**Kick-off: tracked solar panel cleaning robot**

Our cleaning crews still wash ground-mounted and rooftop panels by hand. They need a radio-controlled tracked robot that drives on the glass and washes as it goes. We expect to build 50 a year.

**On the panels**
- Wash while driving either way, without turning round. Swath at least 950 mm.
- Travel at 3.5 km/h or more, on slopes up to 25 degrees, and cross 8 mm steps between panels.
- Mean pressure over the tracks' footprint at most 10 kPa.

**Handling**
- No more than 1,500 mm long, 1,400 mm wide and 70 kg.
- Crews lift it by hand. Each lifting point for the whole robot must bear 300 N.

**Water**
- The site hose ends in a male G1/4 thread, at up to 10 bar. Use no more than 7 l/min at 2 bar.
- The hose drags with 50 N, and with 150 N when it snags or someone leans on its connection. It must not get under the tracks.

**Power and safety**
- 24 V on board, with at most 1,000 W of drive power installed. At least one hour of washing per charge.
- A stop button on the robot, and loss of the radio link, must each stop and hold it.
- Electrical enclosures to IP54.

**Environment and service**
- Works wet from 5 to 50 °C; parts standing in the sun reach 70 °C.
- Whatever wears against the glass is replaced on site with hand tools.

**Money**
- Aim for €8,000 in parts and assembly, and no more than €5,000 of dedicated tooling for the whole product.

Processes and suppliers are open.

---

## What the slope and the hose ask for

I plan on 57.4 kg, or 563 N. On 25 degrees the slope pulls with 563 × sin 25° = 238 N, and the hose adds 50 N, so each track must pull 144 N.

Turning on that slope is harder. With dry rubber at a friction of 0.8, the scrubbing moment is 0.8 × 510 N × 0.56 m / 4 = 57 N·m. Over tracks 595 mm apart that adds 96 N, which makes 240 N on the harder-worked track.

A snagged hose is the worst case for the structure. Heat is the worst case for the belts.

## Washing both ways inside 1,400 mm

| Choice | Taken | Alternative, and why it loses |
|---|---|---|
| Brushes | A hooded roller brush at each end | One brush: the robot must turn round at the end of each row |
| Brush drive | Motor behind the hood, long shaft, chain at the end | Motor in line with the brush: 575 + 42 coupling + 220 motor + 583 on the idle side = 1,420 mm, too wide; a shorter brush would fit, but leave 262 mm unswept beside it |
| Hose | Boom that turns on a central post | Hose from the tail: the robot reverses over it |
| Frame | Two bent side rails, screwed cross members | Welded tubes: gearbox and pin seats need machining after welding |
| Cover | Folded sheet | Moulded shell: its mould exceeds the tooling budget |

The two brush units are alike, one turned half round. Their chain guards sit at opposite corners and set the width of 1,228 mm. Length over the hood screws is 1,344 mm.

## Track drives, and a belt that tightens in the sun

Each track is a bought 80 mm timing belt with bonded rubber pads, on 52-tooth wheels 560 mm apart. The pitch radius is 66.2 mm.

A 350 W motor through 18:1 turns the wheel at 167 rpm, which gives 4.2 km/h. The drive is rated for 15 N·m, or 227 N at the belt, and peaks at 30 N·m. The climb needs 9.5 N·m. The turn on the slope needs 15.9 N·m, so it draws on the peak for a few seconds. The motors lie back to back across the frame. The 2 N·m brakes hold 36 N·m at each wheel.

There is no sprung tensioner; the belt's polyester cord is the spring. Belt and frame give 2.3 mm per kN, while wheels and rails grow by 0.036 mm per kelvin. A track set to 0.55 kN at 20 °C therefore pulls its wheels with 0.3 kN at 5 °C and 1.33 kN at 70 °C. The hub sits under the belt's middle, so the gearbox takes about 0.9 of this: 1.2 kN against its 1.25 kN rating.

At 5 °C, a torque of 0.3 kN × 66.2 mm = 19.9 N·m slackens one belt run, and teeth may jump. At 70 kg the turn on the slope needs up to 15.9 × 70 / 57.4 = 19.4 N·m. The drivers must therefore be set to cap the torque at 19.5 N·m; the model still allows the 30 N·m peak.

Five rollers a side carry the lower run. Acetal guide plates reach down beside the belt and keep it on its wheels.

## Brushes that ride over a panel's edge

Each unit hooks over two pins on the rails' noses and rests on index plungers. It can swing up 6 degrees, which lifts the brush by 132 × sin 6° = 14 mm. Two screws, one on each side, set the bristle depth from 6 to 20 mm.

Because the unit is free to rise, the glass presses back with little more than its 10.5 kg. At a friction of 0.5 that takes about 103 × 0.5 × 0.05 = 2.6 N·m. The 150 W motor gives 4.3 N·m at 300 rpm.

Eleven bought segments slide onto a square aluminium core with 8 mm of end room, because at 70 °C their plastic hubs outgrow the core by 7 mm. The guard's lower end is centred 8 mm above the brush axis, which leaves 17 mm over the glass, and 12 mm at the deepest setting.

## The boom and its post

The boom's tip is 697 mm from the post, about 200 mm beyond the tracks' corners. At 150 N the moment is 105 N·m. The post's 20 mm journal with its 7 mm water bore sees 105,000 / 774 = 135 MPa. The boom tube sees about 97 MPa at the hub's hole. A plate under the bridge spreads the moment.

Water runs down through the post and a solenoid valve to both hoods. Sixteen 0.7 mm orifices pass about 5.5 l/min at 2 bar.

## What fifty a year allows

| Pieces | Material | Process, and what it asks |
|---|---|---|
| Rails, cross members, cover, hoods, box | Aluminium 5052-H32 | Laser and brake; few gauges, holes near bends drilled afterwards |
| Roller plates, hooks | Stainless 304 | Laser; hooks also bent |
| Wheels, rollers | Acetal | Turned; wheel teeth milled |
| Axles, journals, drive hubs | Stainless 303 | Turned |
| Post | Stainless 304 | Turned and blackened |
| Spacers, blocks, levers | Aluminium 6061-T6 | Bar, sawn or turned |
| Cross tubes | Mild steel, galvanised | Sawn and welded; vent holes for the zinc |
| Chain guards | PA12 | Printed from powder: 100 a year don't pay for a mould |

Gearmotors, belts, chains, bearing units, drivers, battery and handset are bought.

## Power, stopping and cables

Washing draws an estimated 13 A, so the 20 Ah battery lasts 1.5 h. The battery feeds a 60 A fuse, an isolator and a contactor.

The stop button and a lost link both open the contactor, disable the drivers and apply the brakes. Downhill at full speed the tracks feed back 238 N × 1.16 m/s = 276 W, and at 70 kg 290 N × 1.16 m/s = 336 W. With a full battery this goes to a chopper, which burns up to 290 W for 20 s. Once the bus reaches the chopper's 31 V, the controller must therefore hold the tracks to 290 W / (70 × 9.81 × sin 25°) N = 1.0 m/s, or 3.6 km/h. It must stop them for a pause when the 20 s, or 20 m at that speed, are up.

Cables run in clips along the cross tubes and cross members. Each brush unit has its own plug, and its water tube lets go by hand.

## Building and servicing it

Rails with their gearmotors, cross members and tray come first, then wheels, rollers and belts. Control box, battery, bridge and post follow, then the brush units, the cover and the boom.

- **Belt:** slacken the idler, take off the outer roller plate and slip the belt off sideways.
- **Brush:** take off the chain guard, chain, sprockets and their plate, and lower the brush out of the hood. Remove the idle bearing and end ring, then slide the segments off.
- **Cover:** four thumb screws, with the boom turned over its slot.
- **Battery:** with the cover off, it lifts out from under a lid with thumb screws.

## Check against the brief

- **Either way, 950 mm:** met; 1,094 mm of bristles at each end.
- **3.5 km/h:** met on the level and uphill, 4.2 km/h. Missed on long descents with a full battery: 3.6 km/h, but with a pause every 20 m. Whether the edge sensors allow these speeds on wet glass is to be tested.
- **25 degrees:** torque met, 9.5 of 15 N·m; grip on wet glass to be tested. It takes a friction of 288 / 510 = 0.56, and up to 288 / 323 = 0.89 while the bristles bear both brush units. If the pads can't give that, they or the bristle depth must change.
- **8 mm steps:** clearance met, 12 mm at worst; crossing to be tested.
- **10 kPa:** mean met, 563 / (2 × 0.08 × 0.56) = 6.3 kPa over the footprint. On the raised rubber of the tread alone it is about 10.4 kPa; peaks under the rollers to be tested.
- **Size:** met, 1,344 × 1,228 mm; with the boom straight back the length is 1,369 mm, and with it straight out to a side the width is 1,311 mm.
- **70 kg:** 57 kg estimated, to be weighed.
- **300 N per lifting point:** cover runners calculated at up to 88 MPa, against a yield of 160; the joints and the side handles are to be tested.
- **G1/4, 10 bar:** thread met; pressure to be tested.
- **7 l/min:** 5.5 estimated, to be tested.
- **150 N snag:** post and boom hold a single pull by calculation, at 135 MPa of 304's 205 MPa yield and 97 of 6063-T6's 170. Fatigue at the post's 0.5 mm fillet is to be worked out; bridge to be tested.
- **Hose clear of tracks:** to be tested. At the robot's corners the boom's tip lies inside the outline, so the hose rests on a hood.
- **24 V, 1,000 W:** met, 2 × 350 + 2 × 150 W.
- **One hour:** 1.5 h estimated, to be tested.
- **Stop and hold:** provided; to be tested.
- **IP54, 5 to 70 °C:** to be tested.
- **Wear parts on site:** met with hand tools, though new bristles mean taking the chain drive apart.
- **€8,000 and €5,000:** not costed; parts, assembly and tooling must be priced before release. Folded sheet, bought drives and printed guards serve both.

Weak spots that must go before release:
- The gearbox has only about 4 % in hand at 70 °C, by estimate, and the wheel's share of the weight and the pull of a reverse climb come on top. It needs a higher radial rating, or the belt a sprung tensioner.
- The drivers' cap lies only 2 % below the torque that slackens a cold belt run. The turn on the slope at 70 kg, and a stop by the brakes, whose 36 N·m no driver caps, are to be tried cold. The belt must be set tighter, which a stronger gearbox has to allow.
- Above about 60 kg the chopper falls short at full speed downhill, and only the controller's limit, which isn't in the model yet, keeps it within its rating. That limit, and how long the chopper must cool in a pause, are to be tried downhill. To end the pauses, it must be replaced by one that burns 336 W steadily.
- Two cover handles alone, or the two side handles, pass 300 N each above about 61 kg. Half of 70 kg is 343 N, so each of these is to be tested with 350 N before a crew lifts the robot.
- Edge sensing is missed. Nothing senses a panel's edge; the operator must, and on a roof the robot could fall on someone. Each end needs sensors that look down ahead of the brush, in line with both tracks, and stop these at an edge but not at the joints between panels. Still to be worked out are a sensor that sees wet glass through spray, its place on the hood, its leads to the control box, and how its signal stops the tracks. No sensor stops a slide, so the manual must have the ground below closed off; stopping distance on wet glass has to be tested with the robot roped, and may cost speed.

The model that follows has no edge sensors yet, and the robot isn't released before it has them and has passed all these tests.

design.py (build123d, millimetres) builds the pieces and their assembly, and ends with product, the parts list, where each made piece names the folder of its shop programs. Its other words: bodies: what moves as one, the first standing still; joins: how the copies of a body hold; joints: a tree, each at 0 in the pose drawn; stops: copies that meet at the end of a range; couples: gears, screws, belts and cables; cables: drawn only; order: each copy with the way it comes from, and how far; show: about six seconds of the product at work; yearly: how many are made in a year; spec: the ratings, loads, sizes and flows of such a product; drives: what moves each axis; tools: tool points with their payload. Part 1 of 5:

FILE: design.py
"""Tracked solar panel cleaning robot: a skid-steered crawler with a hooded roller brush at each end and a hose boom."""

import math
from functools import cache

from build123d import *

# x runs along the brushes and the front is at -y, so the robot's left is +x. Sizes are given for that side.
# Cut edges are deburred. Screws without a locknut, but for those of the two lids, go in with thread locker, pipe threads with sealant

# ---- sheet gauges and clearance holes
SKIN, THIN, LIGHT, HEAVY, PLATE = 1.52, 1.9, 2.28, 3.04, 4.76
BEND_R = {SKIN: SKIN, THIN: THIN, LIGHT: LIGHT, HEAVY: HEAVY, PLATE: 7.5}  # inside
CLEAR = {3: 3.4, 4: 4.5, 5: 5.5, 6: 6.6, 8: 9, 10: 11}
CLINCH_HOLE, TIE_HOLE = {4: 5.4, 5: 6.4}, 8.5  # for self-clinching nuts; close clearance for M8
SUNK_HEAD = 2.24  # ISO 10642, times the thread
RIVET_HOLE, SUNK_RIVET = {3: 3.1, 4: 4.1}, 6  # for blind rivets; the countersunk head of the smaller one
WASHER = {5: (5.3, 10, 1), 6: (6.4, 12, 1.6), 8: (8.4, 16, 1.6)}  # ISO 7089
LEAD = 0.5  # lead-in chamfer of bores and shaft ends
SIDES = (-1, 1)

# ---- tracks: HTD 8M belts with bonded pads
# The polyester cord is the tensioner's spring: belt and frame give 2.3 mm a kN, while wheels and rails grow by 0.036 mm a K.
# Set to 0.55 kN at 20 C (1.3 turns of the jack screw from slack), a belt pulls its wheels with 0.3 kN at 5 C, 1.0 at 50 and 1.3 at 70
WHEELBASE, AXLE_Z = 560, 82
AXLE_Y = WHEELBASE / 2
BELT_PITCH, BELT_W, WHEEL_TEETH = 8, 80, 52
BELT_BACK, BELT_LAND, BACKING = 1, 0.69, 1.8  # outside and inside the pitch line; top of the rubber under the pads
TOOTH_H, TOOTH_R, TOOTH_ROOT_R = 3.38, 2.59, 0.76  # ISO 13050 H8M: height, radius of the crown and at the root
PITCH_R = WHEEL_TEETH * BELT_PITCH / (2 * math.pi)
BELT_LENGTH = 2 * WHEELBASE + WHEEL_TEETH * BELT_PITCH
PAD_COUNT, PAD_LENGTH, PAD_FIRST, TREAD_DEPTH = 24, 53, 20, 1.5
PAD_TOP = AXLE_Z - PITCH_R

# ---- wheels, about the middle of the track; +z is outboard
WHEEL_R = PITCH_R - BELT_LAND
WHEEL_BLANK = 140
GROOVE_D, GROOVE_DEPTH, TIP_R = 5.5, 3.6, 0.6
GROOVE_R = WHEEL_R - GROOVE_DEPTH + GROOVE_D / 2
DISH_MOUTH_R, DISH_FLOOR_R, DISH_Z, DISH_LIP, DISH_BLEND = 56, 45, 14, 2, 6
BACK_MOUTH_R, BACK_FLOOR_R, BACK_Z = 57, 55, -30  # inboard recess
HUB_Z = -18  # the drive wheel's recess is deeper: its spigot lies under the belt's middle, and the gearbox takes 0.9 of the belt's pull
HUB_BOLT_R, HUB_BOLT_DEPTH = 27, 20
INSERT_D, INSERT_PITCH, INSERT_L = 10, 1.5, 14  # the hub's screws draw these against its flange, metal on metal
HUB_NECK_D, HUB_FLANGE_D, HUB_SPIGOT_D = 30, 70, 36
HUB_NECK, HUB_FLANGE, HUB_SPIGOT, HUB_PRESS = 12, 5, 22, 0.08
POCKET_RADII, POCKET_CORNER, POCKET_Z, SPOKES, IDLER_SPOKE, DRIVE_SPOKE = (24, 54), 8.5, 6, 4, 14, 20  # from the inboard side
CAP_D, CAP_SLEEVE_D, CAP_Z = 27, 24, DISH_Z + 0.2  # the cap clamps hub and bearing through a sleeve, and spares the plastic

# ---- bearings (bore, outside, width) and DIN 6885 keys (width, length, depth in the shaft, height in the hub)
B6001, B6002, B6004 = (12, 28, 8), (15, 32, 9), (20, 42, 12)
BUSH, BUSH_FLANGE = (20, 23, 16.5), (30, 1.5)  # plastic plain bush, of the boom's pivot
KEY4, KEY5, KEY6 = (4, 16, 2.5, 1.8), (5, 16, 3, 2.3), (6, 25, 3.5, 2.8)
METAL_PRESS, SHAFT_PLAY, SPACER_PLAY = 0.02, 0.02, 0.5  # on the diameter
PLASTIC_PRESS = 0.2  # acetal outgrows a 32 ring by 0.16 between 20 and 70 C, and still grips it
CLIP_T, CLIP_SLOT, CLIP_GROOVE = {15: 1, 20: 1.2}, 1.3, {15: 14.3, 20: 19}  # DIN 471, with the smaller groove 0.2 wider

# ---- side rails and what joins them
RAIL_X, RAIL_LOW, RAIL_TOP, RAIL_FLANGE = 235, 30, 155, 36
RAIL_IN = RAIL_X - PLATE
RAIL_Y, NOSE_Y, NOSE_TOP = 330, 455, 112
HORN_LOW, HORN_ROOT = 76, 56  # a horn on each nose ends the brush module's lift
FLANGE_X = 211  # line of the holes in the rails' flanges
CROSS_TOP, CROSS_DEEP, CROSS_LIP, CROSS_TAB = 145, 80, 20, 22.5
FRONT_BOLTS = [(-268, 130), (-290, 130), (-312, 130)]
PANEL_LOW, REAR_BOLTS = 48, [(345, 63), (345, 101), (345, 122)]
ISOLATOR_AT, ISOLATOR_CASE, ISOLATOR_GLANDS, SWITCH_HOLE = (95, 108), (52, 48, 40), (12, 14), 22.3  # glands: off the middle, length
SHELF_XS, SHELF_Y, SHELF_Z, SHELF_W = (150, 40), 353, 166, 40  # the stop button, then the aerial, stand in the open behind the cover
SHELF_END, SHELF_LOW, SHELF_RIVET, LEAD_WINDOW, LEAD_WINDOW_Z = 370, 106, (11, 126), (30, 36, 10), 82
STOP_DEPTH, STOP_H, AERIAL_H, SHELF_THREAD = 55, 36, 74, 14
TUBE, TUBE_WALL, TUBE_YS, TUBE_Z = 25, 1.5, (-21, 222), 108  # cross tubes
TUBE_PLATE, TUBE_BOLT = (34, 62), 23
TRAY_T = LIGHT
TRAY_Z = RAIL_LOW + PLATE + TRAY_T  # its upper face
TRAY_X, TRAY_FRONT, TRAY_REAR, TRAY_WALL = 222, -238, 204, 28
TRAY_BOLT_YS = (-205, -20, 170)

# ---- roller frames
STANDOFF, STANDOFF_D, FRAME_W, GUIDE_T = 19, 20, 84, 5
GUIDE_LOW, GUIDE_LIP, GUIDE_SLEEVE = 15, (3, 11), 12  # each screw's washer laps its sleeve by 2, and holds the plate
FRAME_X = RAIL_X + STANDOFF + SKIN  # between the two roller plates
TRACK_X = FRAME_X + FRAME_W / 2
ROLLER_D, ROLLER_L, ROLLER_BORE, ROLLER_PITCH, ROLLER_GROOVE = 44, 80, 24, 88, (2, 1.5)
ROLLER_Z = AXLE_Z - WHEEL_R + TOOTH_H + ROLLER_D / 2
ROLLER_YS = [k * ROLLER_PITCH for k in range(-2, 3)]
ROLLER_SEAT, ROLLER_AXLE_D, SPACER_D, FRAME_THREAD = 8.2, 14, 16, 23
ROLLER_SHIM = (12.1, 18, 2)  # traps each bearing, so that a warm roller can't wander
UPPER_TIE, LOWER_TIE = (170, 133), (139, 57)
GUIDE_RIVETS = [(way * y, 45) for way in SIDES for y in (44, 132)]
SIDE_GRIP_SPAN, SIDE_GRIP_Z, GRIP_SPACER = 244, 110, 55

# ---- track drives and tensioners
DRIVE_RATIO, DRIVE_BOLT_R, GEARBOX_D, GEARBOX_L, MOTOR_W, MOTOR_L = 18, 31, 76, 85, 80, 100
HOUSING_FLANGE, HOUSING_D, HOUSING_L, HOUSING_BORE, PILOT_L = 6, 50, 36, 37, 2.5
HUB_X = TRACK_X + HUB_Z - HUB_FLANGE - HUB_NECK
BEARING_FLOAT = 1  # the wheel bearing's outer ring slides in its housing: the gearbox alone locates the shaft
HOUSING_SHOULDER = HUB_X - B6004[2] - BEARING_FLOAT - RAIL_X
DRIVE_KEY_X = HUB_X + 24
TENSION_TRAVEL, AXLE_SPIGOT, AXLE_FLANGE, AXLE_NECK_D, AXLE_THREAD = (-10, 5), (20, 4), (36, 8), 20, 22
AXLE_FLATS = 14  # on the spigot: the rail's slot holds the axle while its screw is turned
SLIDE_BLOCK, SLIDE_FRONT, JACK_X, JACK_DEPTH = (28, 46, 30), 14, RAIL_IN - 14, 25

# ---- cover
DECK_Z, DECK_X, DECK_FRONT, DECK_REAR = 231, 140, -243, 174
FENDER_Z, FENDER_IN, FENDER_OUT, SKIRT_Y = 185, 190, 344, 311
TIP_IN, TIP_ROOT, TIP_Y, TIP_Z = 256, 339, 359, 172
COVER_LIP, COVER_SLOT, COVER_SLOT_END, SEAM_GAP = 20, 72, 42, 1.5
DECK_HOLE, DECK_HOLE_AT = 24, (65, 5)
STRAP_LEG, STRAP_RIVET = 20, 12
SEAMS = {"front": (DECK_FRONT, -SKIRT_Y, 0.5, 38), "rear": (DECK_REAR, SKIRT_Y, 0.45, 54)}  # ends, place of the strap, rivet pitch
TOP_GRIP_X, TOP_GRIP_SPAN, GRIP_H, GRIP_SECTION = 218, 135, 50, (14, 22)
RUNNER_X, RUNNER_Y, RUNNER_FLANGE = 238, 310, 32
FOOT_Y, FOOT_W, FOOT_SCREW = 296, 44, (10, 7.5)  # thumb screws under the fenders: shank, collar

# ---- bridge, post and boom
BRIDGE_Z, BRIDGE_X, BRIDGE_YS, BRIDGE_KNEE, BRIDGE_FOOT = 222, 125, (-36, 56), (185, 177), 24
BRIDGE_BOLT_YS = [y + way * 15 for y, way in zip(BRIDGE_YS, SIDES)]
POST_D, POST_BOLT, POST_FLANGE, POST_BOSS, POST_BORE = 23, 16, (58, 8), (24, 5), 7
POST_PLATE, POST_PLATE_Y, POST_PLATE_BOLTS = (120, 79), sum(BRIDGE_YS) / 2, [(s * 50, y) for s in SIDES for y in (-19, 39)]
G14, G18 = (13.157, 1.337), (9.728, 0.907)  # pipe threads: major diameter, pitch
BOOM_W, BOOM_H, BOOM_WALL, BOOM_Z, BOOM_BUTT, BOOM_TIP, BOOM_ANGLE = 40, 33, 2, 256, 46, 697, 27
BOOM_SLOT, BOOM_SLOT_AT, BOOM_PLUG, PLUG_THREAD, PLUG_PLAY = (28, 12), 133, 20, 8, 0.4
SLEEVE_D, BOOM_FLANGE_D, BOOM_FLANGE_FLATS, BOOM_FLANGE_H, BOOM_FLANGE_SPAN = 30, 53, 38, 8, 42
HUB_SINK, POST_THREADS, RIVET_NUT, POST_FILLET, BOOM_PLAY = (7.5, 4), (14, 11), (6.1, 8.1), 0.5, 0.2
BOOM_HUB_LOW, BOOM_HUB_TOP = -1, BOOM_H + BOOM_FLANGE_H
POST_TOP = BOOM_Z + BOOM_HUB_TOP + 5

# ---- battery and control box
BATTERY, BATTERY_Y = (130, 195, 176), -135.5  # U1 case
LID_Z, LID_X, LID_FRONT, LID_REAR, LID_LIP, LID_HOLE_Y = 222, 90, -239, -38, 14, -121
PILLARS, PILLAR_D, PILLAR_THREAD = [(s * 72, y) for s in SIDES for y in (-208, -62)], 12, 14
PILLAR_L = LID_Z - THIN - TRAY_Z
CUSHION = (100, 60, 9)
BOX_Y, BOX_X, BOX_HALF, BOX_H, BOX_RIM, BOX_EAR = 100, 150, 78, 84, 18, 188
BOX_BOLTS = [(s * 178, y) for s in SIDES for y in (-36, 36)]
LID_ROW_Y, DRIVER_HOLE_X, DRIVER_HOLE = 89, 68, 9  # two of the lid's screws are reached through the bridge
LID_BOLTS = [(s * x, way * LID_ROW_Y) for way, inner in zip(SIDES, (DRIVER_HOLE_X, 47)) for s in SIDES for x in (inner, 140)] + [(s * 161, 0) for s in SIDES]
GASKET_T, GASKET_STOP = 3, (4.3, 8, 2)  # rings round the screws hold the foam's squeeze at a third
PORT_Z, SOCKET_Y, GLAND_Y, GLAND_HOLE, AERIAL_GLAND = 58, 54, 18, 16.3, (52, 41)
TRACK_DRIVER, TRACK_DRIVER_AT = (72, 108, 33), [(-106, -17), (106, -17)]
BRUSH_DRIVER, BRUSH_DRIVER_AT = (56, 96, 26), [(0, -42), (0, 17)]
CONTACTOR, BUS, FUSE_BLOCK, FUSE_HOLDER = (42, 30, 35), (54, 16, 18), (76, 26, 20), (42, 22, 24)  # without ears and terminals
CONTACTOR_AT, BUS_AT, FUSE_BLOCK_AT, UNIT_EAR, STUD_H = (100, 55), (-100, 57), (0, 60), 6, 12
CONTACTOR_STUDS, BUS_STUDS, FUSE_BLOCK_STUD = (-15, 15), (-21, -7, 7, 21), 31
FUSE_WAYS, FUSE_WAY_Y = {"right track": -32, "front brush": -22, "rear brush": -12, "left track": -2, "chopper": 8, "board": 18}, 9
FUSE_AT, FUSE_H = (116, -55), 32  # on the tray, next to the battery
CHOPPER, CHOPPER_AT, CHOPPER_LEAD, CHOPPER_GLAND = (90, 40, 45), (-132, -50), 37, (-110, 48)  # on the tray, outside the box
BOARD, BOARD_Y, BOARD_HOLES, BOARD_RISE = (128, 84, 1.6), -22, (59, 37), 35
BOARD_PORTS = {"supply": (57, 19), "receiver": (56, -4), "stop": (-57, 22), "valve": (-57, 8), "contactor": (-42, 35), "brakes": (42, 35),
               "right track": (-56, -22), "left track": (56, -22), "front brush": (-14, 36), "rear brush": (14, 36)}
CLIP_H, CLIP_EAR, TUBE_CLIP_XS = 12, 13, (182, 212)

# ---- brush module, about the brush's axis: +y inboard, +x toward the chain
BRUSH_Y, BRUSH_Z, DROOP, LIFT = 566, 50, 6, 6
BRUSH_D, SEGMENT_L, SEGMENTS, SEGMENT_D, TUFT_ROWS, TUFTS = 2 * BRUSH_Z, 99.5, 11, 50, 10, 6  # 130 across when free; drawn all round as the glass bends the bristles, by 15
BRUSH_X, CORE, CORE_WALL = 550, 30, 1.5  # core
PLUG_L, PLUG_BORE, BOND_LINE, CORE_PIN_D, CORE_PINS = 45, (16, 37), 0.15, 4, (11, 31)  # the journals are bonded and pinned in the core
COLLAR_D, COLLAR_L, END_RING_D = 36, 2.5, 40  # the drive journal's collar stays 1.5 clear of its bearing
SEGMENT_PITCH = (2 * BRUSH_X + COLLAR_L) / SEGMENTS  # the segments float between collar and end ring, with 8 of room: at 70 C they outgrow the core by 7
HOOD_X, END_X = 571, 575
HOOD = [(88, -27), (88, 112), (-8, 112), (-96, 58), (-96, 30)]  # back, top, slope and lip
HOOD_BACK, HOOD_TOP = HOOD[1]
END_FLANGE, END_BOLT_X, END_HOLE, END_SLOT, END_NOTCH = 24, 560, 20.5, 16, 25
END_BOLTS = [(0, 20), (0, 119), (1, 46), (2, 49), (3, 17)]  # face of the hood, way along it
LIP_BOLT_X, LIP_BAR = 190, (1090, 12, 5)
CHAIN_PITCH, CHAIN_LINKS, SPROCKET_TEETH, CHAIN_ANGLE, CHAIN_X = 9.525, 52, 13, 30, 603  # 06B-1
CHAIN_C, CHAIN_TRAVEL = (CHAIN_LINKS - SPROCKET_TEETH) * CHAIN_PITCH / 2, (-1, 3)
SPROCKET_T, SPROCKET_L, SPROCKET_HUB, SPROCKET_OD = 5.3, 25, 28, 43.6
SHAFT_Y, SHAFT_Z = CHAIN_C * math.cos(math.radians(CHAIN_ANGLE)), CHAIN_C * math.sin(math.radians(CHAIN_ANGLE))
SHAFT_D, JOURNAL_D, SHAFT_START, SHAFT_END, IDLE_END, SPROCKET_KEY_X = 12, 15, 142, 607, 576, 593
KFL001, KFL002 = (12, 48, 38, 5.5, 16.5), (15, 53, 42, 6.5, 18.7)  # bore, bolt spacing, width, flange, height
GUARD_R, GUARD_H, GUARD_WALL, GUARD_SINK = 41, 36, 2.5, 11
GUARD_RISE = 8  # of its lower end over the brush's axis: 17 clear of the glass, and 12 at the deepest setting
GUARD_DRAIN, JOURNAL_SEAL = (8, 3), (21, 3)  # a notch at the guard's lowest point; the seal that keeps the spray out of it
GUARD_BOLT_RUNS, GUARD_BOLT_ASIDE, GUARD_NOTCH, GUARD_BOSS = (35, 135), 37, 7.6, 11
GEARHEAD_X, GEARHEAD_D, GEARHEAD_L, GEARHEAD_PILOT, GEARHEAD_BOLT_R = 105, 57, 70, 34, 23
BRUSH_MOTOR_W, BRUSH_MOTOR_L, COUPLING_X, COUPLING_D, COUPLING_L = 58, 150, 141, 30, 42
BRUSH_SOCKET_X, ELBOW_PLUG = -76, (30, 22)  # under the motor, where a module is unplugged; the plug's outlet
MOUNT_FOOT, MOUNT_BOLTS = (-10, 20, 100), [(x, z) for x in (6, 84) for z in (34, 86)]
HOOK_PLAY, HOOK_PAD = 0.5, 4
HOOK_X = RAIL_X + HOOK_PLAY + HOOK_PAD + LIGHT
HOOK_TOP, HOOK_Y, HOOK_FLANGE_X, HOOK_BOLTS = 77, 183, 174, [(186, -12), (186, 58), (224, 58)]
PIVOT, PIN_D, LOCK, LOCK_HOLE, SPARE_HOLE = (132, 0), 13, (175, -4), 14.6, (141, 22)  # the pin is the head of an ISO 4762 M8
PAD_RIVETS = [(y, z) for y in (113, 163) for z in (-17, 49)]
LEVER, LEVER_AT, DEPTH_SCREW_Y, DEPTH_SCREW_L, DEPTH_THREAD = (22, 84, 40), (-12, -28), 62, 80, 16  # about the mount pin
PLUNGER_D, PLUNGER_ROOM = 10, 22
NOZZLE_PITCH, NOZZLE_Y, NOZZLE_SCREW, NOZZLE_HOLE, NOZZLE_PLATE, LINE_H = 146, 47, 16, 10.3, (30, 40), 22
ORIFICE = 0.7  # sixteen of them pass 5.5 l/min at 2 bar
NOZZLE_XS = [(k - 3.5) * NOZZLE_PITCH for k in range(8)]
HOSE_D, HOSE_BORE, NOZZLE_ARM, FEED_D, TEE_HALF, TEE_STOP = 12, 8, 10, 10, 28, 14
VALVE_AT, VALVE_HALF, VALVE_STOP = (40, 163), 32, 20
HOOD_GRIP_SPAN, HOOD_GRIP_Y = 276, 73
HANDSET_AT = (229, -168)

MIN_Z = (Align.CENTER, Align.CENTER, Align.MIN)
MAX_Z = (Align.CENTER, Align.CENTER, Align.MAX)
MODULES = [Rot(0, 0, turn) * Pos(0, -BRUSH_Y, BRUSH_Z) * Rot(DROOP, 0, 0) for turn in (0, 180)]
BOOM = Rot(0, 0, BOOM_ANGLE) * Pos(0, 0, BOOM_Z)
CONTROL_BOX = Pos(0, BOX_Y, TRAY_Z)
FLIP = Rot(180, 0, 0)


# ======== ways of drawing

def across(side, x, y, z, way=1):
    """A place on that side whose z points outboard (way -1: inboard) and whose y points up."""
    return Plane((side * x, y, z), x_dir=(0, side * way, 0), z_dir=(side * way, 0, 0)).location


def lengthwise(x, y, z, way=1):
    """A place whose z points along y."""
    return Plane((x, y, z), x_dir=(way, 0, 0), z_dir=(0, way, 0)).location


def ring(radius, count, start=45):
    return [(radius * math.cos(a), radius * math.sin(a)) for a in (math.radians(start + 360 * k / count) for k in range(count))]


def holes(d, reach, places):
    """Holes along the z of each place, reach deep both ways."""
    with Locations(*places):
        Cylinder(d / 2, 2 * reach, mode=Mode.SUBTRACT)


def rod(d, z0, z1, mode=Mode.ADD):
    with Locations((0, 0, (z0 + z1) / 2)):
        Cylinder(d / 2, abs(z1 - z0), mode=mode)


def outline(corners, plane=Plane.XY):
    """A polygon; a corner's third number rounds it."""
    with BuildSketch(plane) as sketch:
        Polygon(*[c[:2] for c in corners], align=None)
        for u, v, radius in (c for c in corners if len(c) > 2):
            fillet(sketch.vertices().sort_by_distance((u, v, 0))[0], radius)
    return sketch.sketch


def half_section(points):
    """The section of a turned piece, from (radius, z)."""
    return outline(points, Plane.XZ)


def hexagon(flats, z=0):
    with BuildSketch(Plane.XY.offset(z)) as sketch:
        RegularPolygon(flats / 2, 6, major_radius=False)
    return sketch.sketch


def keyway(key, d, z):
    """The outline of a key's seat in the +x side of a shaft along z."""
    with BuildSketch(Plane((d / 2 - key[2], 0, z), x_dir=(0, 0, 1), z_dir=(1, 0, 0))) as sketch:
        SlotOverall(key[1], key[0])
    return sketch.sketch


def keyed_bore(key, d, length):
    Cylinder(d / 2, 2 * length, mode=Mode.SUBTRACT)
    Box(d / 2 + key[3], key[0], 2 * length, align=(Align.MIN, Align.CENTER, Align.CENTER), mode=Mode.SUBTRACT)


def folded(t, out, *panels):
    """Sheet metal of thickness t. Each panel is the outline of a face, with sharp corners (a fourth number rounds one);
    the first looks toward out. Where a panel's first edge lies on an edge of an earlier panel, a bend joins them."""
    loops, normals, backs, bends, inner = [], [], [], [], BEND_R[t]
    for panel in panels:
        points, radii = [Vector(p[:3]) for p in panel], [p[3] if len(p) > 3 else 0 for p in panel]
        normal = sum((a.cross(b) for a, b in zip(points, points[1:] + points[:1])), Vector()).normalized()
        turned = normal.dot(Vector(out)) < 0
        for k, loop in enumerate(loops):
            for e, ((a, _), (b, _)) in enumerate(zip(loop, loop[1:] + loop[:1])):
                if all((p - a).cross((b - a).normalized()).length < 1e-4 for p in points[:2]) and 0 < ((points[0] + points[1]) / 2 - a).dot(b - a) < (b - a).length ** 2:
                    parent, turned = (k, e), (points[1] - points[0]).dot(b - a) > 0
        order = [1, 0, *range(len(points) - 1, 1, -1)] if turned else range(len(points))
        loops.append([(points[i], radii[i]) for i in order])
        normals.append(-normal if turned else normal)
        backs.append([0] * len(points))
        if len(loops) > 1:
            k, e = parent
            along = (loops[-1][0][0] - loops[-1][1][0]).normalized()
            angle = math.atan2(normals[k].cross(normals[-1]).dot(along), normals[k].dot(normals[-1]))
            backs[k][e] = backs[-1][0] = (inner + t if angle > 0 else inner) * math.tan(abs(angle) / 2)
            bends.append((k, e, len(loops) - 1, along, angle))
    flats = []
    for loop, normal, back in zip(loops, normals, backs):  # each panel ends where its bends begin
        ways = [(b[0] - a[0]).normalized() for a, b in zip(loop, loop[1:] + loop[:1])]
        flats.append([p + (ways[i] * back[i - 1] - ways[i - 1] * back[i]) / ways[i - 1].cross(ways[i]).dot(normal) for i, (p, _) in enumerate(loop)])
    with BuildPart() as sheet:
        for flat, loop, normal in zip(flats, loops, normals):
            plane = Plane(flat[0], x_dir=flat[1] - flat[0], z_dir=normal)
            corners = [(*tuple(plane.to_local_coords(p))[:2], *[r] * bool(r)) for p, (_, r) in zip(flat, loop)]
            extrude(outline(corners, plane), amount=t, dir=-normal)
        for k, e, child, along, angle in bends:
            a, b, normal = flats[k][e], flats[k][(e + 1) % len(flats[k])], normals[k]
            start, end = max(0, (flats[child][1] - a).dot(along)), min((b - a).length, (flats[child][0] - a).dot(along))
            a += along * start
            strip = Face(Wire.make_polygon([a, a + along * (end - start), a + along * (end - start) - normal * t, a - normal * t]))
            revolve(strip, Axis(a + normal * (-inner - t if angle > 0 else inner), along if angle > 0 else -along), math.degrees(abs(angle)))
    return sheet.part


# ======== standard parts

CAP_HEADS = {3: (5.5, 2.5), 4: (7, 3), 5: (8.5, 4), 6: (10, 5), 8: (13, 6), 10: (16, 8)}  # ISO 4762: head, key
BUTTON_HEADS = {3: (5.7, 1.65, 2), 4: (7.6, 2.2, 2.5), 5: (9.5, 2.75, 3), 6: (10.5, 3.3, 4)}  # ISO 7380: head, height, key


def shank(d, length):
    return [(0, -length), (0.4 * d, -length), (d / 2, 0.1 * d - length)]


@cache
def make_cap_screw(d, length):
    head, key = CAP_HEADS[d]
    with BuildPart() as screw:
        revolve(half_section([*shank(d, length), (d / 2, 0), (head / 2, 0), (head / 2, 0.9 * d), (head / 2 - 0.1 * d, d), (0, d)]), Axis.Z)
        extrude(hexagon(key, d), amount=-0.55 * d, mode=Mode.SUBTRACT)
    return screw.part


@cache
def make_button_screw(d, length):
    head, high, key = BUTTON_HEADS[d]
    with BuildPart() as screw:
        with BuildSketch(Plane.XZ):
            with BuildLine():
                Polyline((0.4 * d, high), (0, high), *shank(d, length), (d / 2, 0), (head / 2, 0), (head / 2, 0.15 * high))
                RadiusArc((head / 2, 0.15 * high), (0.4 * d, high), -0.6 * head)
            make_face()
        revolve(axis=Axis.Z)
        extrude(hexagon(key, high), amount=-0.6 * high, mode=Mode.SUBTRACT)
    return screw.part


@cache
def make_sunk_screw(d, length):
    with BuildPart() as screw:
        revolve(half_section([*shank(d, length), (d / 2, -0.62 * d), (SUNK_HEAD * d / 2, 0), (0, 0)]), Axis.Z)
        extrude(hexagon(BUTTON_HEADS[d][2]), amount=-0.45 * d, mode=Mode.SUBTRACT)
    return screw.part


@cache
def make_set_screw(d, length):
    with BuildPart() as screw:
        revolve(half_section([*shank(d, length), (d / 2, 0), (0, 0)]), Axis.Z)
        extrude(hexagon(d / 2), amount=-0.4 * d, mode=Mode.SUBTRACT)
    return screw.part


@cache
def make_hex_screw(length):
    with BuildPart() as bolt:
        revolve(half_section([*shank(6, length), (3, 0), (0, 0)]), Axis.Z)
        extrude(hexagon(10), amount=4)
    return bolt.part


@cache
def make_thumb_screw(length, collar=0):
    """M5: DIN 653, or DIN 464 with a collar."""
    with BuildPart() as screw:
        revolve(half_section([*shank(5, length), (2.5, collar), (9.6, collar), (10, collar + 0.4), (10, collar + 3.6), (9.6, collar + 4), (0, collar + 4)]), Axis.Z)
        if collar:
            rod(10, 0, collar)
        holes(1.2, collar + 4, ring(10.2, 30))
    return screw.part


@cache
def make_spring_pin(d, length):
    """ISO 8752, as driven in."""
    with BuildPart() as pin:
        rod(d, -length, 0)
        chamfer(pin.edges().filter_by(GeomType.CIRCLE), 0.1 * d)
        rod(0.6 * d, -length, 0, Mode.SUBTRACT)
        Box(0.12 * d, d, length, align=(Align.CENTER, Align.MAX, Align.MAX), mode=Mode.SUBTRACT)
    return pin.part


@cache
def make_wheel_insert():
    with BuildPart() as insert:
        revolve(half_section([*shank(INSERT_D, INSERT_L), (INSERT_D / 2, 0), (0, 0)]), Axis.Z)
        rod(6, -INSERT_L, 0, Mode.SUBTRACT)
    return insert.part


@cache
def make_clinch_stud(d, length):
    with BuildPart() as stud:
        revolve(half_section([(0, 0), (d / 2, 0), (d / 2, length - 0.1 * d), (0.4 * d, length), (0, length)]), Axis.Z)
    return stud.part


@cache
def make_nut(d, flats, high, collar=0):
    with BuildPart() as nut:
        extrude(hexagon(flats), amount=high)
        if collar:  # holds the nylon insert
            rod(0.92 * flats, high, high + collar)
        rod(d, 0, high + collar, Mode.SUBTRACT)
    return nut.part


@cache
def make_washer(bore, d, t):
    with BuildPart() as washer:
        rod(d, 0, t)
        rod(bore, 0, t, Mode.SUBTRACT)
    return washer.part


@cache
def make_clinch_nut(d):
    with BuildPart() as nut:
        rod({4: 7.9, 5: 8.7}[d], 0, 2)
        rod(CLINCH_HOLE[d], -0.9, 0)
        rod(d, -0.9, 2, Mode.SUBTRACT)
    return nut.part


@cache
def make_rivet_nut():
    """M4, countersunk, as set in the boom's wall."""
    with BuildPart() as nut:
        revolve(half_section([(2, 0), (4, 0), (3, -1), (3, -BOOM_WALL), (3.9, -BOOM_WALL), (3.9, -3), (3, -4), (3, -9), (2, -9)]), Axis.Z)
    return nut.part


@cache
def make_snap_clip(d):
    """Takes a cable or tube that runs along y."""
    with BuildPart() as clip:
        with Locations((-CLIP_EAR / 2, 0)):
            Box(CLIP_EAR + 12, 12, THIN, align=MIN_Z)
        Box(5, 8, CLIP_H, align=MIN_Z)
        with Locations(lengthwise(0, 0, CLIP_H)):
            Cylinder(d / 2 + 1.8, 8)
            Cylinder(d / 2 + 0.2, 8, mode=Mode.SUBTRACT)
        with Locations((0, 0, CLIP_H)):
            Box(0.6 * d, 8, d, align=MIN_Z, mode=Mode.SUBTRACT)
        holes(RIVET_HOLE[4], THIN, [(-CLIP_EAR, 0)])
    return clip.part


def rivet_tail(d, grip):
    return [(d / 2, -grip), (0.72 * d, -grip), (0.72 * d, -grip - 0.4 * d), (0.5 * d, -grip - d), (0, -grip - d)]


@cache
def make_blind_rivet(d, grip):
    with BuildPart() as rivet:
        revolve(half_section([(0, 0.1 * d), (0.3 * d, 0.1 * d), (0.3 * d, 0.4 * d), (0.7 * d, 0.32 * d), (1.05 * d, 0.14 * d), (1.05 * d, 0), (d / 2, 0), *rivet_tail(d, grip)]), Axis.Z)
    return rivet.part


@cache
def make_sunk_rivet(d, grip):
    with BuildPart() as rivet:
        revolve(half_section([(0, 0), (SUNK_RIVET / 2, 0), (d / 2, (d - SUNK_RIVET) / 2), *rivet_tail(d, grip)]), Axis.Z)
    return rivet.part


@cache
def make_inner_ring(size):
    bore, d, wide = size
    with BuildPart() as inner:
        add(make_washer(bore, bore + 0.32 * (d - bore), wide))
        chamfer(inner.edges().filter_by(GeomType.CIRCLE).group_by(SortBy.RADIUS)[0], 0.3)
    return inner.part


@cache
def make_outer_ring(size):
    bore, d, wide = size
    land, rim = (bore + 0.32 * (d - bore)) / 2 + 0.05, (d - 0.25 * (d - bore)) / 2
    with BuildPart() as outer:  # the seals lie a little deep
        revolve(half_section([(land, 0.4), (rim, 0.4), (rim, 0), (d / 2, 0), (d / 2, wide), (rim, wide), (rim, wide - 0.4), (land, wide - 0.4)]), Axis.Z)
        chamfer(outer.edges().filter_by(GeomType.CIRCLE).group_by(SortBy.RADIUS)[-1], 0.3)
    return outer.part


@cache
def make_circlip(d):
    inner = CLIP_GROOVE[d] / 2
    with BuildPart() as clip:
        with BuildSketch():
            with Locations((0, 0.4)):
                Circle(inner + 0.12 * d)
            with Locations((-3.3, -inner - 1), (3.3, -inner - 1)):
                Circle(2)
                Circle(0.85, mode=Mode.SUBTRACT)
            Circle(inner, mode=Mode.SUBTRACT)
            Rectangle(3.3, d, align=(Align.CENTER, Align.MAX), mode=Mode.SUBTRACT)
        extrude(amount=CLIP_T[d])
    return clip.part


@cache
def make_key(key, d):
    """Lies in its seat in a shaft of diameter d along z."""
    with BuildPart() as bar:
        extrude(keyway(key, d, 0), amount=key[0])
    return bar.part


@cache
def make_bow_handle(span):
    thick, wide = GRIP_SECTION
    with BuildPart() as handle:
        with BuildLine() as bow:
            FilletPolyline((-span / 2, 0, 0), (-span / 2, 0, GRIP_H - thick / 2), (span / 2, 0, GRIP_H - thick / 2), (span / 2, 0, 0), radius=16)
        with BuildSketch():
            with Locations((-span / 2, 0)):
                SlotOverall(wide, thick, rotation=90)
        sweep(path=bow.wire())
        holes(6, 15, [(-span / 2, 0), (span / 2, 0)])
    return handle.part


@cache
def make_flange_housing(unit):
    """Oval flange unit of the KFL series, with the insert's outer ring."""
    bore, span, wide, flange, high = unit
    with BuildPart() as housing:
        extrude(oval(span, 7.3, wide), amount=flange)
        revolve(half_section([(0, flange), (wide / 2 - 1, flange), (wide / 2 - 2.5, high - 5.5), (bore / 2 + 8, high - 5.5), (bore / 2 + 8, high - 6.5), (0, high - 6.5)]), Axis.Z)
        rod(bore + 8.1, 0, high, Mode.SUBTRACT)
        holes(7, flange, [(-span / 2, 0, flange / 2), (span / 2, 0, flange / 2)])
    return housing.part


@cache
def make_flange_insert(unit):
    bore, high = unit[0], unit[4]
    with BuildPart() as insert:
        rod(bore + 8, 1, high)
        rod(bore, 1, high, Mode.SUBTRACT)
        holes(4, 3, [lengthwise(0, bore / 2 + 2, high - 3)])
    return insert.part


def oval(span, ear, d):
    """A two-bolt flange: a circle and two ears, with tangents between."""
    lean = math.acos((d / 2 - ear) / (span / 2))
    c, s = math.cos(lean), math.sin(lean)
    with BuildSketch() as sketch:
        with BuildLine():
            for way in SIDES:
                ThreePointArc((-d / 2 * c, way * d / 2 * s), (0, way * d / 2), (d / 2 * c, way * d / 2 * s))
                ThreePointArc((way * (span / 2 + ear * c), ear * s), (way * (span / 2 + ear), 0), (way * (span / 2 + ear * c), -ear * s))
                for up in SIDES:
                    Line((way * d / 2 * c, up * d / 2 * s), (way * (span / 2 + ear * c), up * ear * s))
        make_face()
    return sketch.sketch


def fluted_square(wide, z, flute):
    """The section of a motor's case: a square with room for a screw at each corner."""
    with BuildSketch(Plane.XY.offset(z)) as sketch:
        Rectangle(wide, wide)
        with GridLocations(wide, wide, 2, 2):
            RectangleRounded(2 * flute, 2 * flute, 0.5 * flute, mode=Mode.SUBTRACT)
    return sketch.sketch


# ======== frame

def on_nose(y, z):
    """Where a point of the brush mount lies on a rail's rear nose."""
    return tuple((MODULES[1] * Pos(0, y, z)).position)[1:]


TIES = [(way * y, z) for y, z in (UPPER_TIE, LOWER_TIE) for way in SIDES]
GUIDE_HOLES = TIES[2:] + [(y, ROLLER_Z) for y in ROLLER_YS[1:-1]]
PLUNGER = tuple(Vector(PIVOT) + (Vector(LOCK) - Vector(PIVOT)).rotate(Axis.Z, -LIFT / 2))[:2]  # its pin lies at the bottom of the hook's hole
HORN_Y = on_nose(*PIVOT)[0] + PIVOT[0] - HOOD_BACK - LIGHT  # at its full lift the module is level, and its hook's flange lies flat on the horn
RAIL_NUTS = [*BRIDGE_BOLT_YS, -FOOT_Y, FOOT_Y]
FRONT_CLIPS = [Pos(-184, -266, CROSS_TOP), Pos(84, -266, CROSS_TOP)]  # a cable's, then the water tube's
REAR_CLIPS = [Plane((ISOLATOR_AT[0], RAIL_Y - HEAVY, 62), x_dir=(0, 0, -1), z_dir=(0, -1, 0)).location, Pos(-60, 303, CROSS_TOP)]
ON_EAR = Pos(-CLIP_EAR, 0)
SHELF_RIVETS = [lengthwise(x + way * SHELF_RIVET[0], RAIL_Y + HEAVY, SHELF_RIVET[1]) for x in SHELF_XS for way in SIDES]


@cache
def make_left_rail():
    x, edge = RAIL_X, RAIL_X - RAIL_FLANGE
    knee, tip = Vector(x, RAIL_Y, RAIL_TOP), Vector(x, NOSE_Y, NOSE_TOP)
    horn = knee + (tip - knee) * ((HORN_Y - RAIL_Y) / (NOSE_Y - RAIL_Y))
    half = [(NOSE_Y, RAIL_LOW, 8), (NOSE_Y, HORN_ROOT, 8), (HORN_Y, HORN_LOW, 3), (HORN_Y, horn.Z, 1), (RAIL_Y, RAIL_TOP, 0)]
    web = [(x, way * y, z, r) for way in (1, -1) for y, z, r in half[::way]]
    nose = [knee + (tip - knee).normalized() * 4, tip - (tip - knee).normalized() * 4]
    flanges = [[(-RAIL_Y + 4, RAIL_TOP), (RAIL_Y - 4, RAIL_TOP)], [(-RAIL_Y + 8, RAIL_LOW), (RAIL_Y - 8, RAIL_LOW)], *[[(way * p.Y, p.Z) for p in nose] for way in SIDES]]
    with BuildPart() as rail:
        add(folded(PLATE, (1, 0, 0), web, *[[(x, *a), (x, *b), (edge, *b, 2), (edge, *a, 2)] for a, b in flanges]))
        for d, points in ((B6004[1] + 0.3, [(-AXLE_Y, AXLE_Z)]),
                          (CLEAR[6], [(-AXLE_Y + u, AXLE_Z + v) for u, v in ring(DRIVE_BOLT_R, 4)]),
                          (CLEAR[8], TIES),
                          (CLEAR[6], [(way * SIDE_GRIP_SPAN / 2, SIDE_GRIP_Z) for way in SIDES]),
                          (CLEAR[5], [(y, TUBE_Z + way * TUBE_BOLT) for y in TUBE_YS for way in SIDES]),
                          (CLEAR[5], FRONT_BOLTS + REAR_BOLTS),
                          (8.3, [(way * on_nose(*PIVOT)[0], on_nose(*PIVOT)[1]) for way in SIDES]),
                          (PLUNGER_ROOM, [(way * on_nose(*PLUNGER)[0], on_nose(*PLUNGER)[1]) for way in SIDES])):
            holes(d, PLATE, [across(1, x, y, z) for y, z in points])
        with BuildSketch(Plane.YZ.offset(x)):  # the idler's axle slides here
            with Locations((AXLE_Y + sum(TENSION_TRAVEL) / 2, AXLE_Z)):
                RectangleRounded(TENSION_TRAVEL[1] - TENSION_TRAVEL[0] + AXLE_SPIGOT[0], AXLE_FLATS + 0.3, 3)
        extrude(amount=-PLATE, mode=Mode.SUBTRACT)
        holes(CLEAR[5], PLATE, [(FLANGE_X, y, RAIL_LOW) for y in TRAY_BOLT_YS])
        holes(CLINCH_HOLE[5], PLATE, [(FLANGE_X, y, RAIL_TOP) for y in RAIL_NUTS])
    return rail.part


@cache
def make_right_rail():
    with BuildPart() as rail:
        add(make_left_rail())
        mirror(about=Plane.YZ, mode=Mode.REPLACE)
    return rail.part


@cache
def make_front_cross_member():
    x, z, front, back = RAIL_IN, CROSS_TOP, -RAIL_Y, CROSS_DEEP - RAIL_Y
    lips = [[(-x + 8, y, z), (x - 8, y, z), (x - 8, y, z - CROSS_LIP, 2), (-x + 8, y, z - CROSS_LIP, 2)] for y in (front, back)]
    tabs = [[(s * x, front + 8, z), (s * x, back - 8, z), (s * x, back - 8, z - CROSS_TAB, 2), (s * x, front + 8, z - CROSS_TAB, 2)] for s in SIDES]
    with BuildPart() as member:
        add(folded(HEAVY, (0, 0, 1), [(-x, front, z), (x, front, z), (x, back, z), (-x, back, z)], *lips, *tabs))
        holes(CLINCH_HOLE[5], HEAVY, [across(s, x, y, v) for s in SIDES for y, v in FRONT_BOLTS])
        holes(RIVET_HOLE[4], HEAVY, [p * ON_EAR for p in FRONT_CLIPS])
        with BuildSketch(Plane.XY.offset(z)):  # the motors' warm air rises through these
            with Locations((-140, (front + back) / 2), (140, (front + back) / 2)):
                RectangleRounded(70, 40, 10)
        extrude(amount=-HEAVY, mode=Mode.SUBTRACT)
    return member.part


@cache
def make_rear_cross_member():
    """Carries the isolator and the two shelves, and takes the pull of the jack screws"""
    x, y, tab = RAIL_IN, RAIL_Y, RAIL_Y + CROSS_TAB
    # the lower flange stops short, so that a spanner reaches the locknuts from below
    flanges = [[(-end, y, z), (end, y, z), (end, y - deep, z, 2), (-end, y - deep, z, 2)] for end, z, deep in ((x - 8, CROSS_TOP, 45), (x - 100, PANEL_LOW, CROSS_LIP))]
    tabs = [[(s * x - s * HEAVY, y, PANEL_LOW + 7), (s * x - s * HEAVY, y, CROSS_TOP - 14), (s * x - s * HEAVY, tab, CROSS_TOP - 14, 2), (s * x - s * HEAVY, tab, PANEL_LOW + 7, 2)] for s in SIDES]
    with BuildPart() as member:
        add(folded(HEAVY, (0, 1, 0), [(HEAVY - x, y, PANEL_LOW), (x - HEAVY, y, PANEL_LOW), (x - HEAVY, y, CROSS_TOP), (HEAVY - x, y, CROSS_TOP)], *flanges, *tabs))
        holes(CLINCH_HOLE[5], HEAVY, [across(s, x, u, v) for s in SIDES for u, v in REAR_BOLTS])
        holes(CLEAR[6], HEAVY, [lengthwise(s * JACK_X, y, AXLE_Z) for s in SIDES])
        holes(SWITCH_HOLE, HEAVY, [lengthwise(ISOLATOR_AT[0], y, ISOLATOR_AT[1])])
        holes(RIVET_HOLE[4], 3 * HEAVY, SHELF_RIVETS)
        holes(RIVET_HOLE[4], HEAVY, [p * ON_EAR for p in REAR_CLIPS])
        with BuildSketch(Plane.XZ.offset(-y)):
            with GridLocations(100, 0, 2, 1), Locations((-85, 98)):
                RectangleRounded(84, 50, 10)
            with Locations(*[(u, LEAD_WINDOW_Z) for u in SHELF_XS]):
                RectangleRounded(*LEAD_WINDOW)
        extrude(amount=HEAVY, mode=Mode.SUBTRACT)
    return member.part


@cache
def make_shelf():
    """Holds the stop button behind the cover and above motor and hood, where a palm strikes it, or the aerial clear of the metal body"""
    x, y, z = SHELF_W / 2, RAIL_Y, SHELF_Z
    with BuildPart() as shelf:
        add(folded(HEAVY, (0, 0, 1), [(-x, y, z), (x, y, z), (x, SHELF_END, z, 12), (-x, SHELF_END, z, 12)], [(-x, y, z), (x, y, z), (x, y, SHELF_LOW, 4), (-x, y, SHELF_LOW, 4)]))
        holes(SWITCH_HOLE, HEAVY, [(0, SHELF_Y, z)])
        holes(RIVET_HOLE[4], HEAVY, [lengthwise(way * SHELF_RIVET[0], y, SHELF_RIVET[1]) for way in SIDES])
    return shelf.part


@cache
def make_cross_tube():
    with BuildPart() as tube:
        with BuildSketch(Plane.YZ):
            Rectangle(TUBE, TUBE)
            Rectangle(TUBE - 2 * TUBE_WALL, TUBE - 2 * TUBE_WALL, mode=Mode.SUBTRACT)
        extrude(amount=RAIL_IN - PLATE, both=True)
        holes(RIVET_HOLE[4], TUBE_WALL, [(x - CLIP_EAR, 0, TUBE / 2) for x in TUBE_CLIP_XS])
    return tube.part


@cache
def make_tube_plate():
    with BuildPart() as plate:
        with BuildSketch():
            RectangleRounded(*TUBE_PLATE, 5)
        extrude(amount=PLATE)
        holes(5, PLATE, [(0, way * TUBE_BOLT) for way in SIDES])
        holes(12, PLATE, [(0, 0)])  # vents and drains the tube in the zinc bath
    return plate.part


def ears(size, x=0, y=0):
    """The two screws of an electrical unit whose middle lies at x, y."""
    return [(x + way * (size[0] / 2 + UNIT_EAR), y) for way in SIDES]


BOX_SCREWS, FUSE_SCREWS, CHOPPER_SCREWS = [(u, BOX_Y + v) for u, v in BOX_BOLTS], ears(FUSE_HOLDER, *FUSE_AT), ears(CHOPPER, *CHOPPER_AT)


@cache
def make_tray():
    z, x = -TRAY_T, TRAY_X
    walls = [[(-x + 25, y, z), (x - 25, y, z), (x - 25, y, TRAY_WALL, 4), (-x + 25, y, TRAY_WALL, 4)] for y in (TRAY_FRONT, TRAY_REAR)]
    with BuildPart() as tray:
        add(folded(TRAY_T, (0, 0, -1), [(-x, TRAY_FRONT, z), (x, TRAY_FRONT, z), (x, TRAY_REAR, z), (-x, TRAY_REAR, z)], *walls))
        holes(CLINCH_HOLE[5], TRAY_T, [(s * FLANGE_X, y) for s in SIDES for y in TRAY_BOLT_YS] + BOX_SCREWS + FUSE_SCREWS + CHOPPER_SCREWS)
        holes(CLEAR[5], TRAY_T, PILLARS)
        with BuildSketch():  # air reaches the control box's floor; water drains beside the battery
            with Locations((0, BOX_Y)):
                RectangleRounded(2 * BOX_X - 24, 2 * BOX_HALF - 20, 12)
            with Locations((-145, BATTERY_Y), (145, BATTERY_Y)):
                RectangleRounded(80, 120, 12)
        extrude(amount=-TRAY_T, mode=Mode.SUBTRACT)
    return tray.part


# ======== tracks

def track_point(s, h):
    """The point s along the belt from the top of a wheel, and h outside its pitch line."""
    way = 1 if s % BELT_LENGTH < BELT_LENGTH / 2 else -1
    s %= BELT_LENGTH / 2
    turn = max(s - WHEELBASE, 0) / PITCH_R
    return way * (min(s, WHEELBASE) - AXLE_Y + (PITCH_R + h) * math.sin(turn)), way * (PITCH_R + h) * math.cos(turn)


@cache
def make_track_belt():
    wide, cut = TOOTH_R + TOOTH_ROOT_R, TOOTH_ROOT_R * math.sqrt(0.5)
    flank = [(wide, 0), (wide - cut, TOOTH_ROOT_R - cut), (TOOTH_R, TOOTH_ROOT_R)]  # along the belt, below the land
    tooth, inside = [*[(-u, depth) for u, depth in flank], (0, TOOTH_H), *flank[::-1], (BELT_PITCH - wide, 0)], []
    for k in range(BELT_LENGTH // BELT_PITCH):  # root, crown, root and land
        points = [track_point(k * BELT_PITCH + u, -BELT_LAND - depth) for u, depth in tooth]
        inside += [*[Edge.make_three_point_arc(*points[n:n + 3]) for n in (0, 2, 4)], Edge.make_line(*points[6:])]
    with BuildPart() as belt:
        with BuildSketch(mode=Mode.PRIVATE) as back:
            SlotCenterToCenter(WHEELBASE, 2 * (PITCH_R + BELT_BACK))
        section = Face(back.face().outer_wire(), [Wire(inside)])
        extrude(Pos(0, 0, -BELT_W / 2) * section, amount=BELT_W, dir=(0, 0, 1), clean=False)
    return belt.part


@cache
def make_track_backing():
    with BuildPart() as backing:
        with BuildSketch():
            SlotCenterToCenter(WHEELBASE, 2 * (PITCH_R + BACKING))
            SlotCenterToCenter(WHEELBASE, 2 * (PITCH_R + BELT_BACK), mode=Mode.SUBTRACT)
        extrude(amount=BELT_W / 2, both=True)
    return backing.part

@cache
def track_pad(s):
    """The honeycomb pad whose middle lies s along the belt, with its zigzag tread."""
    ends = (s - PAD_LENGTH / 2, s + PAD_LENGTH / 2)
    middle, out = Vector(track_point(s, PAD_TOP)), Vector(track_point(s, 1)) - Vector(track_point(s, 0))
    with BuildPart() as core:
        with BuildSketch():
            SlotCenterToCenter(WHEELBASE, 2 * (AXLE_Z - TREAD_DEPTH))
        extrude(amount=BELT_W, both=True)
    with BuildPart() as tread:
        with BuildSketch(Plane(middle + out, x_dir=(out.Y, -out.X, 0), z_dir=out)):
            zigzag = [(9 * k, 2.2 * (-1) ** k) for k in range(-4, 5)]
            with GridLocations(0, 8, 1, 9):
                Polygon(*[(u, v - 1.2) for u, v in zigzag], *[(u, v + 1.2) for u, v in zigzag[::-1]], align=None)
        extrude(amount=-14)
        add(core.part, mode=Mode.SUBTRACT)
    with BuildPart() as pad:
        with BuildSketch():
            SlotCenterToCenter(WHEELBASE, 2 * AXLE_Z)
            SlotCenterToCenter(WHEELBASE, 2 * (PITCH_R + BACKING), mode=Mode.SUBTRACT)
            Polygon(track_point(ends[0], -8), track_point(ends[1], -8), track_point(ends[1], 30), track_point(ends[0], 30), align=None, mode=Mode.INTERSECT)
            with Locations(*[track_point(s + 4.4 * k, 5.3 if k % 2 else 10.6) for k in range(-5, 6)]):
                RegularPolygon(2.6, 6, mode=Mode.SUBTRACT)
        extrude(amount=BELT_W / 2, both=True)
        add(tread.part, mode=Mode.SUBTRACT)
    return pad.part.solid()


@cache
def make_track_pads():
    places = [PAD_FIRST + k * BELT_LENGTH / PAD_COUNT for k in range(PAD_COUNT // 2)]
    half = [Pos(s - AXLE_Y, 0) * track_pad(AXLE_Y) if PAD_LENGTH / 2 < s < WHEELBASE - PAD_LENGTH / 2 else track_pad(s) for s in places]
    return Part(Compound([Rot(0, 0, turn) * pad for turn in (0, 180) for pad in half]).wrapped)


def wheel_section(bore):
    """The section of a wheel's blank round its bore, which is given from the inboard end."""
    w = BELT_W / 2
    return [*bore, (DISH_FLOOR_R, DISH_Z, DISH_BLEND), (DISH_MOUTH_R, w, DISH_LIP), (WHEEL_BLANK / 2, w), (WHEEL_BLANK / 2, -w), (BACK_MOUTH_R, -w), (BACK_FLOOR_R, bore[0][1])]


def seat(d, z, depth, through):
    """A bore of diameter d that opens at z with a lead-in, and steps down to through after depth."""
    lead = math.copysign(LEAD, depth)
    return [(d / 2 + LEAD, z), (d / 2, z + lead), (d / 2, z + depth), (through / 2, z + depth)]


DRIVE_WHEEL = wheel_section([*seat(HUB_SPIGOT_D - HUB_PRESS, HUB_Z, HUB_SPIGOT + 0.5, CAP_SLEEVE_D + SPACER_PLAY), ((CAP_SLEEVE_D + SPACER_PLAY) / 2, DISH_Z)])
IDLER_WHEEL = wheel_section([*seat(B6002[1] - PLASTIC_PRESS, BACK_Z, B6002[2], 28), *seat(B6002[1] - PLASTIC_PRESS, DISH_Z, -B6002[2], 28)[::-1]])


@cache
def wheel_teeth():
    with BuildSketch() as teeth:
        Circle(WHEEL_R)
        with PolarLocations(GROOVE_R, WHEEL_TEETH):
            Circle(GROOVE_D / 2, mode=Mode.SUBTRACT)
        fillet([v for v in teeth.vertices() if Vector(v).length > GROOVE_R], TIP_R)
    return teeth.sketch


@cache
def wheel_pockets(spoke):
    """Between the spokes, which lie under the hub's screws."""
    with BuildSketch(Plane.XY.offset(POCKET_Z)) as pockets:
        Circle(POCKET_RADII[1])
        Circle(POCKET_RADII[0], mode=Mode.SUBTRACT)
        with PolarLocations(POCKET_RADII[1] / 2, SPOKES, 180 / SPOKES):
            Rectangle(POCKET_RADII[1] + 2, spoke, mode=Mode.SUBTRACT)
        fillet(pockets.vertices(), POCKET_CORNER)
    return pockets.sketch


def toothed_wheel(section, spoke):
    with BuildPart() as wheel:
        revolve(half_section(section), Axis.Z)
        extrude(wheel_teeth(), amount=BELT_W, both=True, mode=Mode.INTERSECT)
        extrude(wheel_pockets(spoke), amount=BELT_W, dir=(0, 0, -1), mode=Mode.SUBTRACT)
    return wheel.part


@cache
def make_drive_wheel():
    with BuildPart() as wheel:
        add(toothed_wheel(DRIVE_WHEEL, DRIVE_SPOKE))
        holes(INSERT_D, HUB_BOLT_DEPTH, [(u, v, HUB_Z) for u, v in ring(HUB_BOLT_R, 4)])
    return wheel.part


@cache
def make_idler_wheel():
    return toothed_wheel(IDLER_WHEEL, IDLER_SPOKE)


def stepped(steps, z0, bore=0):
    """The section of a piece of (diameter, length) steps from z0 up, with a lead-in at both ends; a step's third number rounds its root."""
    points, z = [], z0
    for d, length, *root in steps:
        points += [(d / 2, z, *root), (d / 2, z + length)]
        z += length
    (first, _), (last, _) = points[0], points[-1]
    inside = [(bore / 2 + LEAD, z), (bore / 2, z - LEAD), (bore / 2, z0 + LEAD), (bore / 2 + LEAD, z0)] if bore > 12 else [(bore / 2, z), (bore / 2, z0)]
    return [(first - LEAD, z0), (first, z0 + LEAD), *points[1:-1], (last, z - LEAD), (last - LEAD, z), *inside]


DRIVE_HUB = stepped([(HUB_NECK_D, HUB_NECK), (HUB_FLANGE_D, HUB_FLANGE), (HUB_SPIGOT_D, HUB_SPIGOT)], 0, B6004[0])
BEARING_HOUSING = [*stepped([(GEARBOX_D, HOUSING_FLANGE), (HOUSING_D, HOUSING_L - HOUSING_FLANGE)], 0)[:-2],
                   *seat(B6004[1] + SHAFT_PLAY, HOUSING_L, HOUSING_SHOULDER - HOUSING_L, HOUSING_BORE), *seat(B6004[1] + SHAFT_PLAY, 0, PILOT_L + 0.5, HOUSING_BORE)[::-1]]
IDLER_SHOULDER, IDLER_CLIP = TRACK_X + BACK_Z - RAIL_X, TRACK_X + DISH_Z - RAIL_X
IDLER_AXLE = stepped([AXLE_SPIGOT, AXLE_FLANGE, (AXLE_NECK_D, IDLER_SHOULDER - AXLE_FLANGE[1]), (B6002[0] - SHAFT_PLAY, DISH_Z - BACK_Z + 3.5)], -AXLE_SPIGOT[1])
ROLLER_JOURNAL = (FRAME_W - ROLLER_L) / 2 + ROLLER_SEAT
ROLLER_AXLE = stepped([(B6001[0] - SHAFT_PLAY, ROLLER_JOURNAL), (ROLLER_AXLE_D, FRAME_W - 2 * ROLLER_JOURNAL), (B6001[0] - SHAFT_PLAY, ROLLER_JOURNAL)], -FRAME_W / 2)
ROLLER = [*stepped([(ROLLER_D, ROLLER_L)], -ROLLER_L / 2)[:4], *seat(B6001[1] - PLASTIC_PRESS, ROLLER_L / 2, -ROLLER_SEAT, ROLLER_BORE),
          *seat(B6001[1] - PLASTIC_PRESS, -ROLLER_L / 2, ROLLER_SEAT, ROLLER_BORE)[::-1]]
FRAME_SPACER = stepped([(SPACER_D, FRAME_W)], -FRAME_W / 2)
UPPER_STANDOFF = stepped([(STANDOFF_D, STANDOFF)], 0, TIE_HOLE)
LOWER_STANDOFF = stepped([(STANDOFF_D, STANDOFF - GUIDE_T)], 0, TIE_HOLE)
IDLER_SPACER = stepped([(AXLE_NECK_D, DISH_Z - BACK_Z - 2 * B6002[2])], 0, B6002[0] + SPACER_PLAY)
CAP_SLEEVE = stepped([(CAP_SLEEVE_D, CAP_Z - HUB_Z - HUB_SPIGOT)], 0, B6004[0] + SPACER_PLAY)
HANDLE_SPACER = stepped([(SPACER_D, GRIP_SPACER)], 0, CLEAR[6])


def countersinks(d, places):
    """Seats for ISO 10642 heads, sunk against the z of each place."""
    with Locations(*places):
        Cone(d / 2, SUNK_HEAD * d / 2, 0.62 * d, align=MAX_Z, mode=Mode.SUBTRACT)
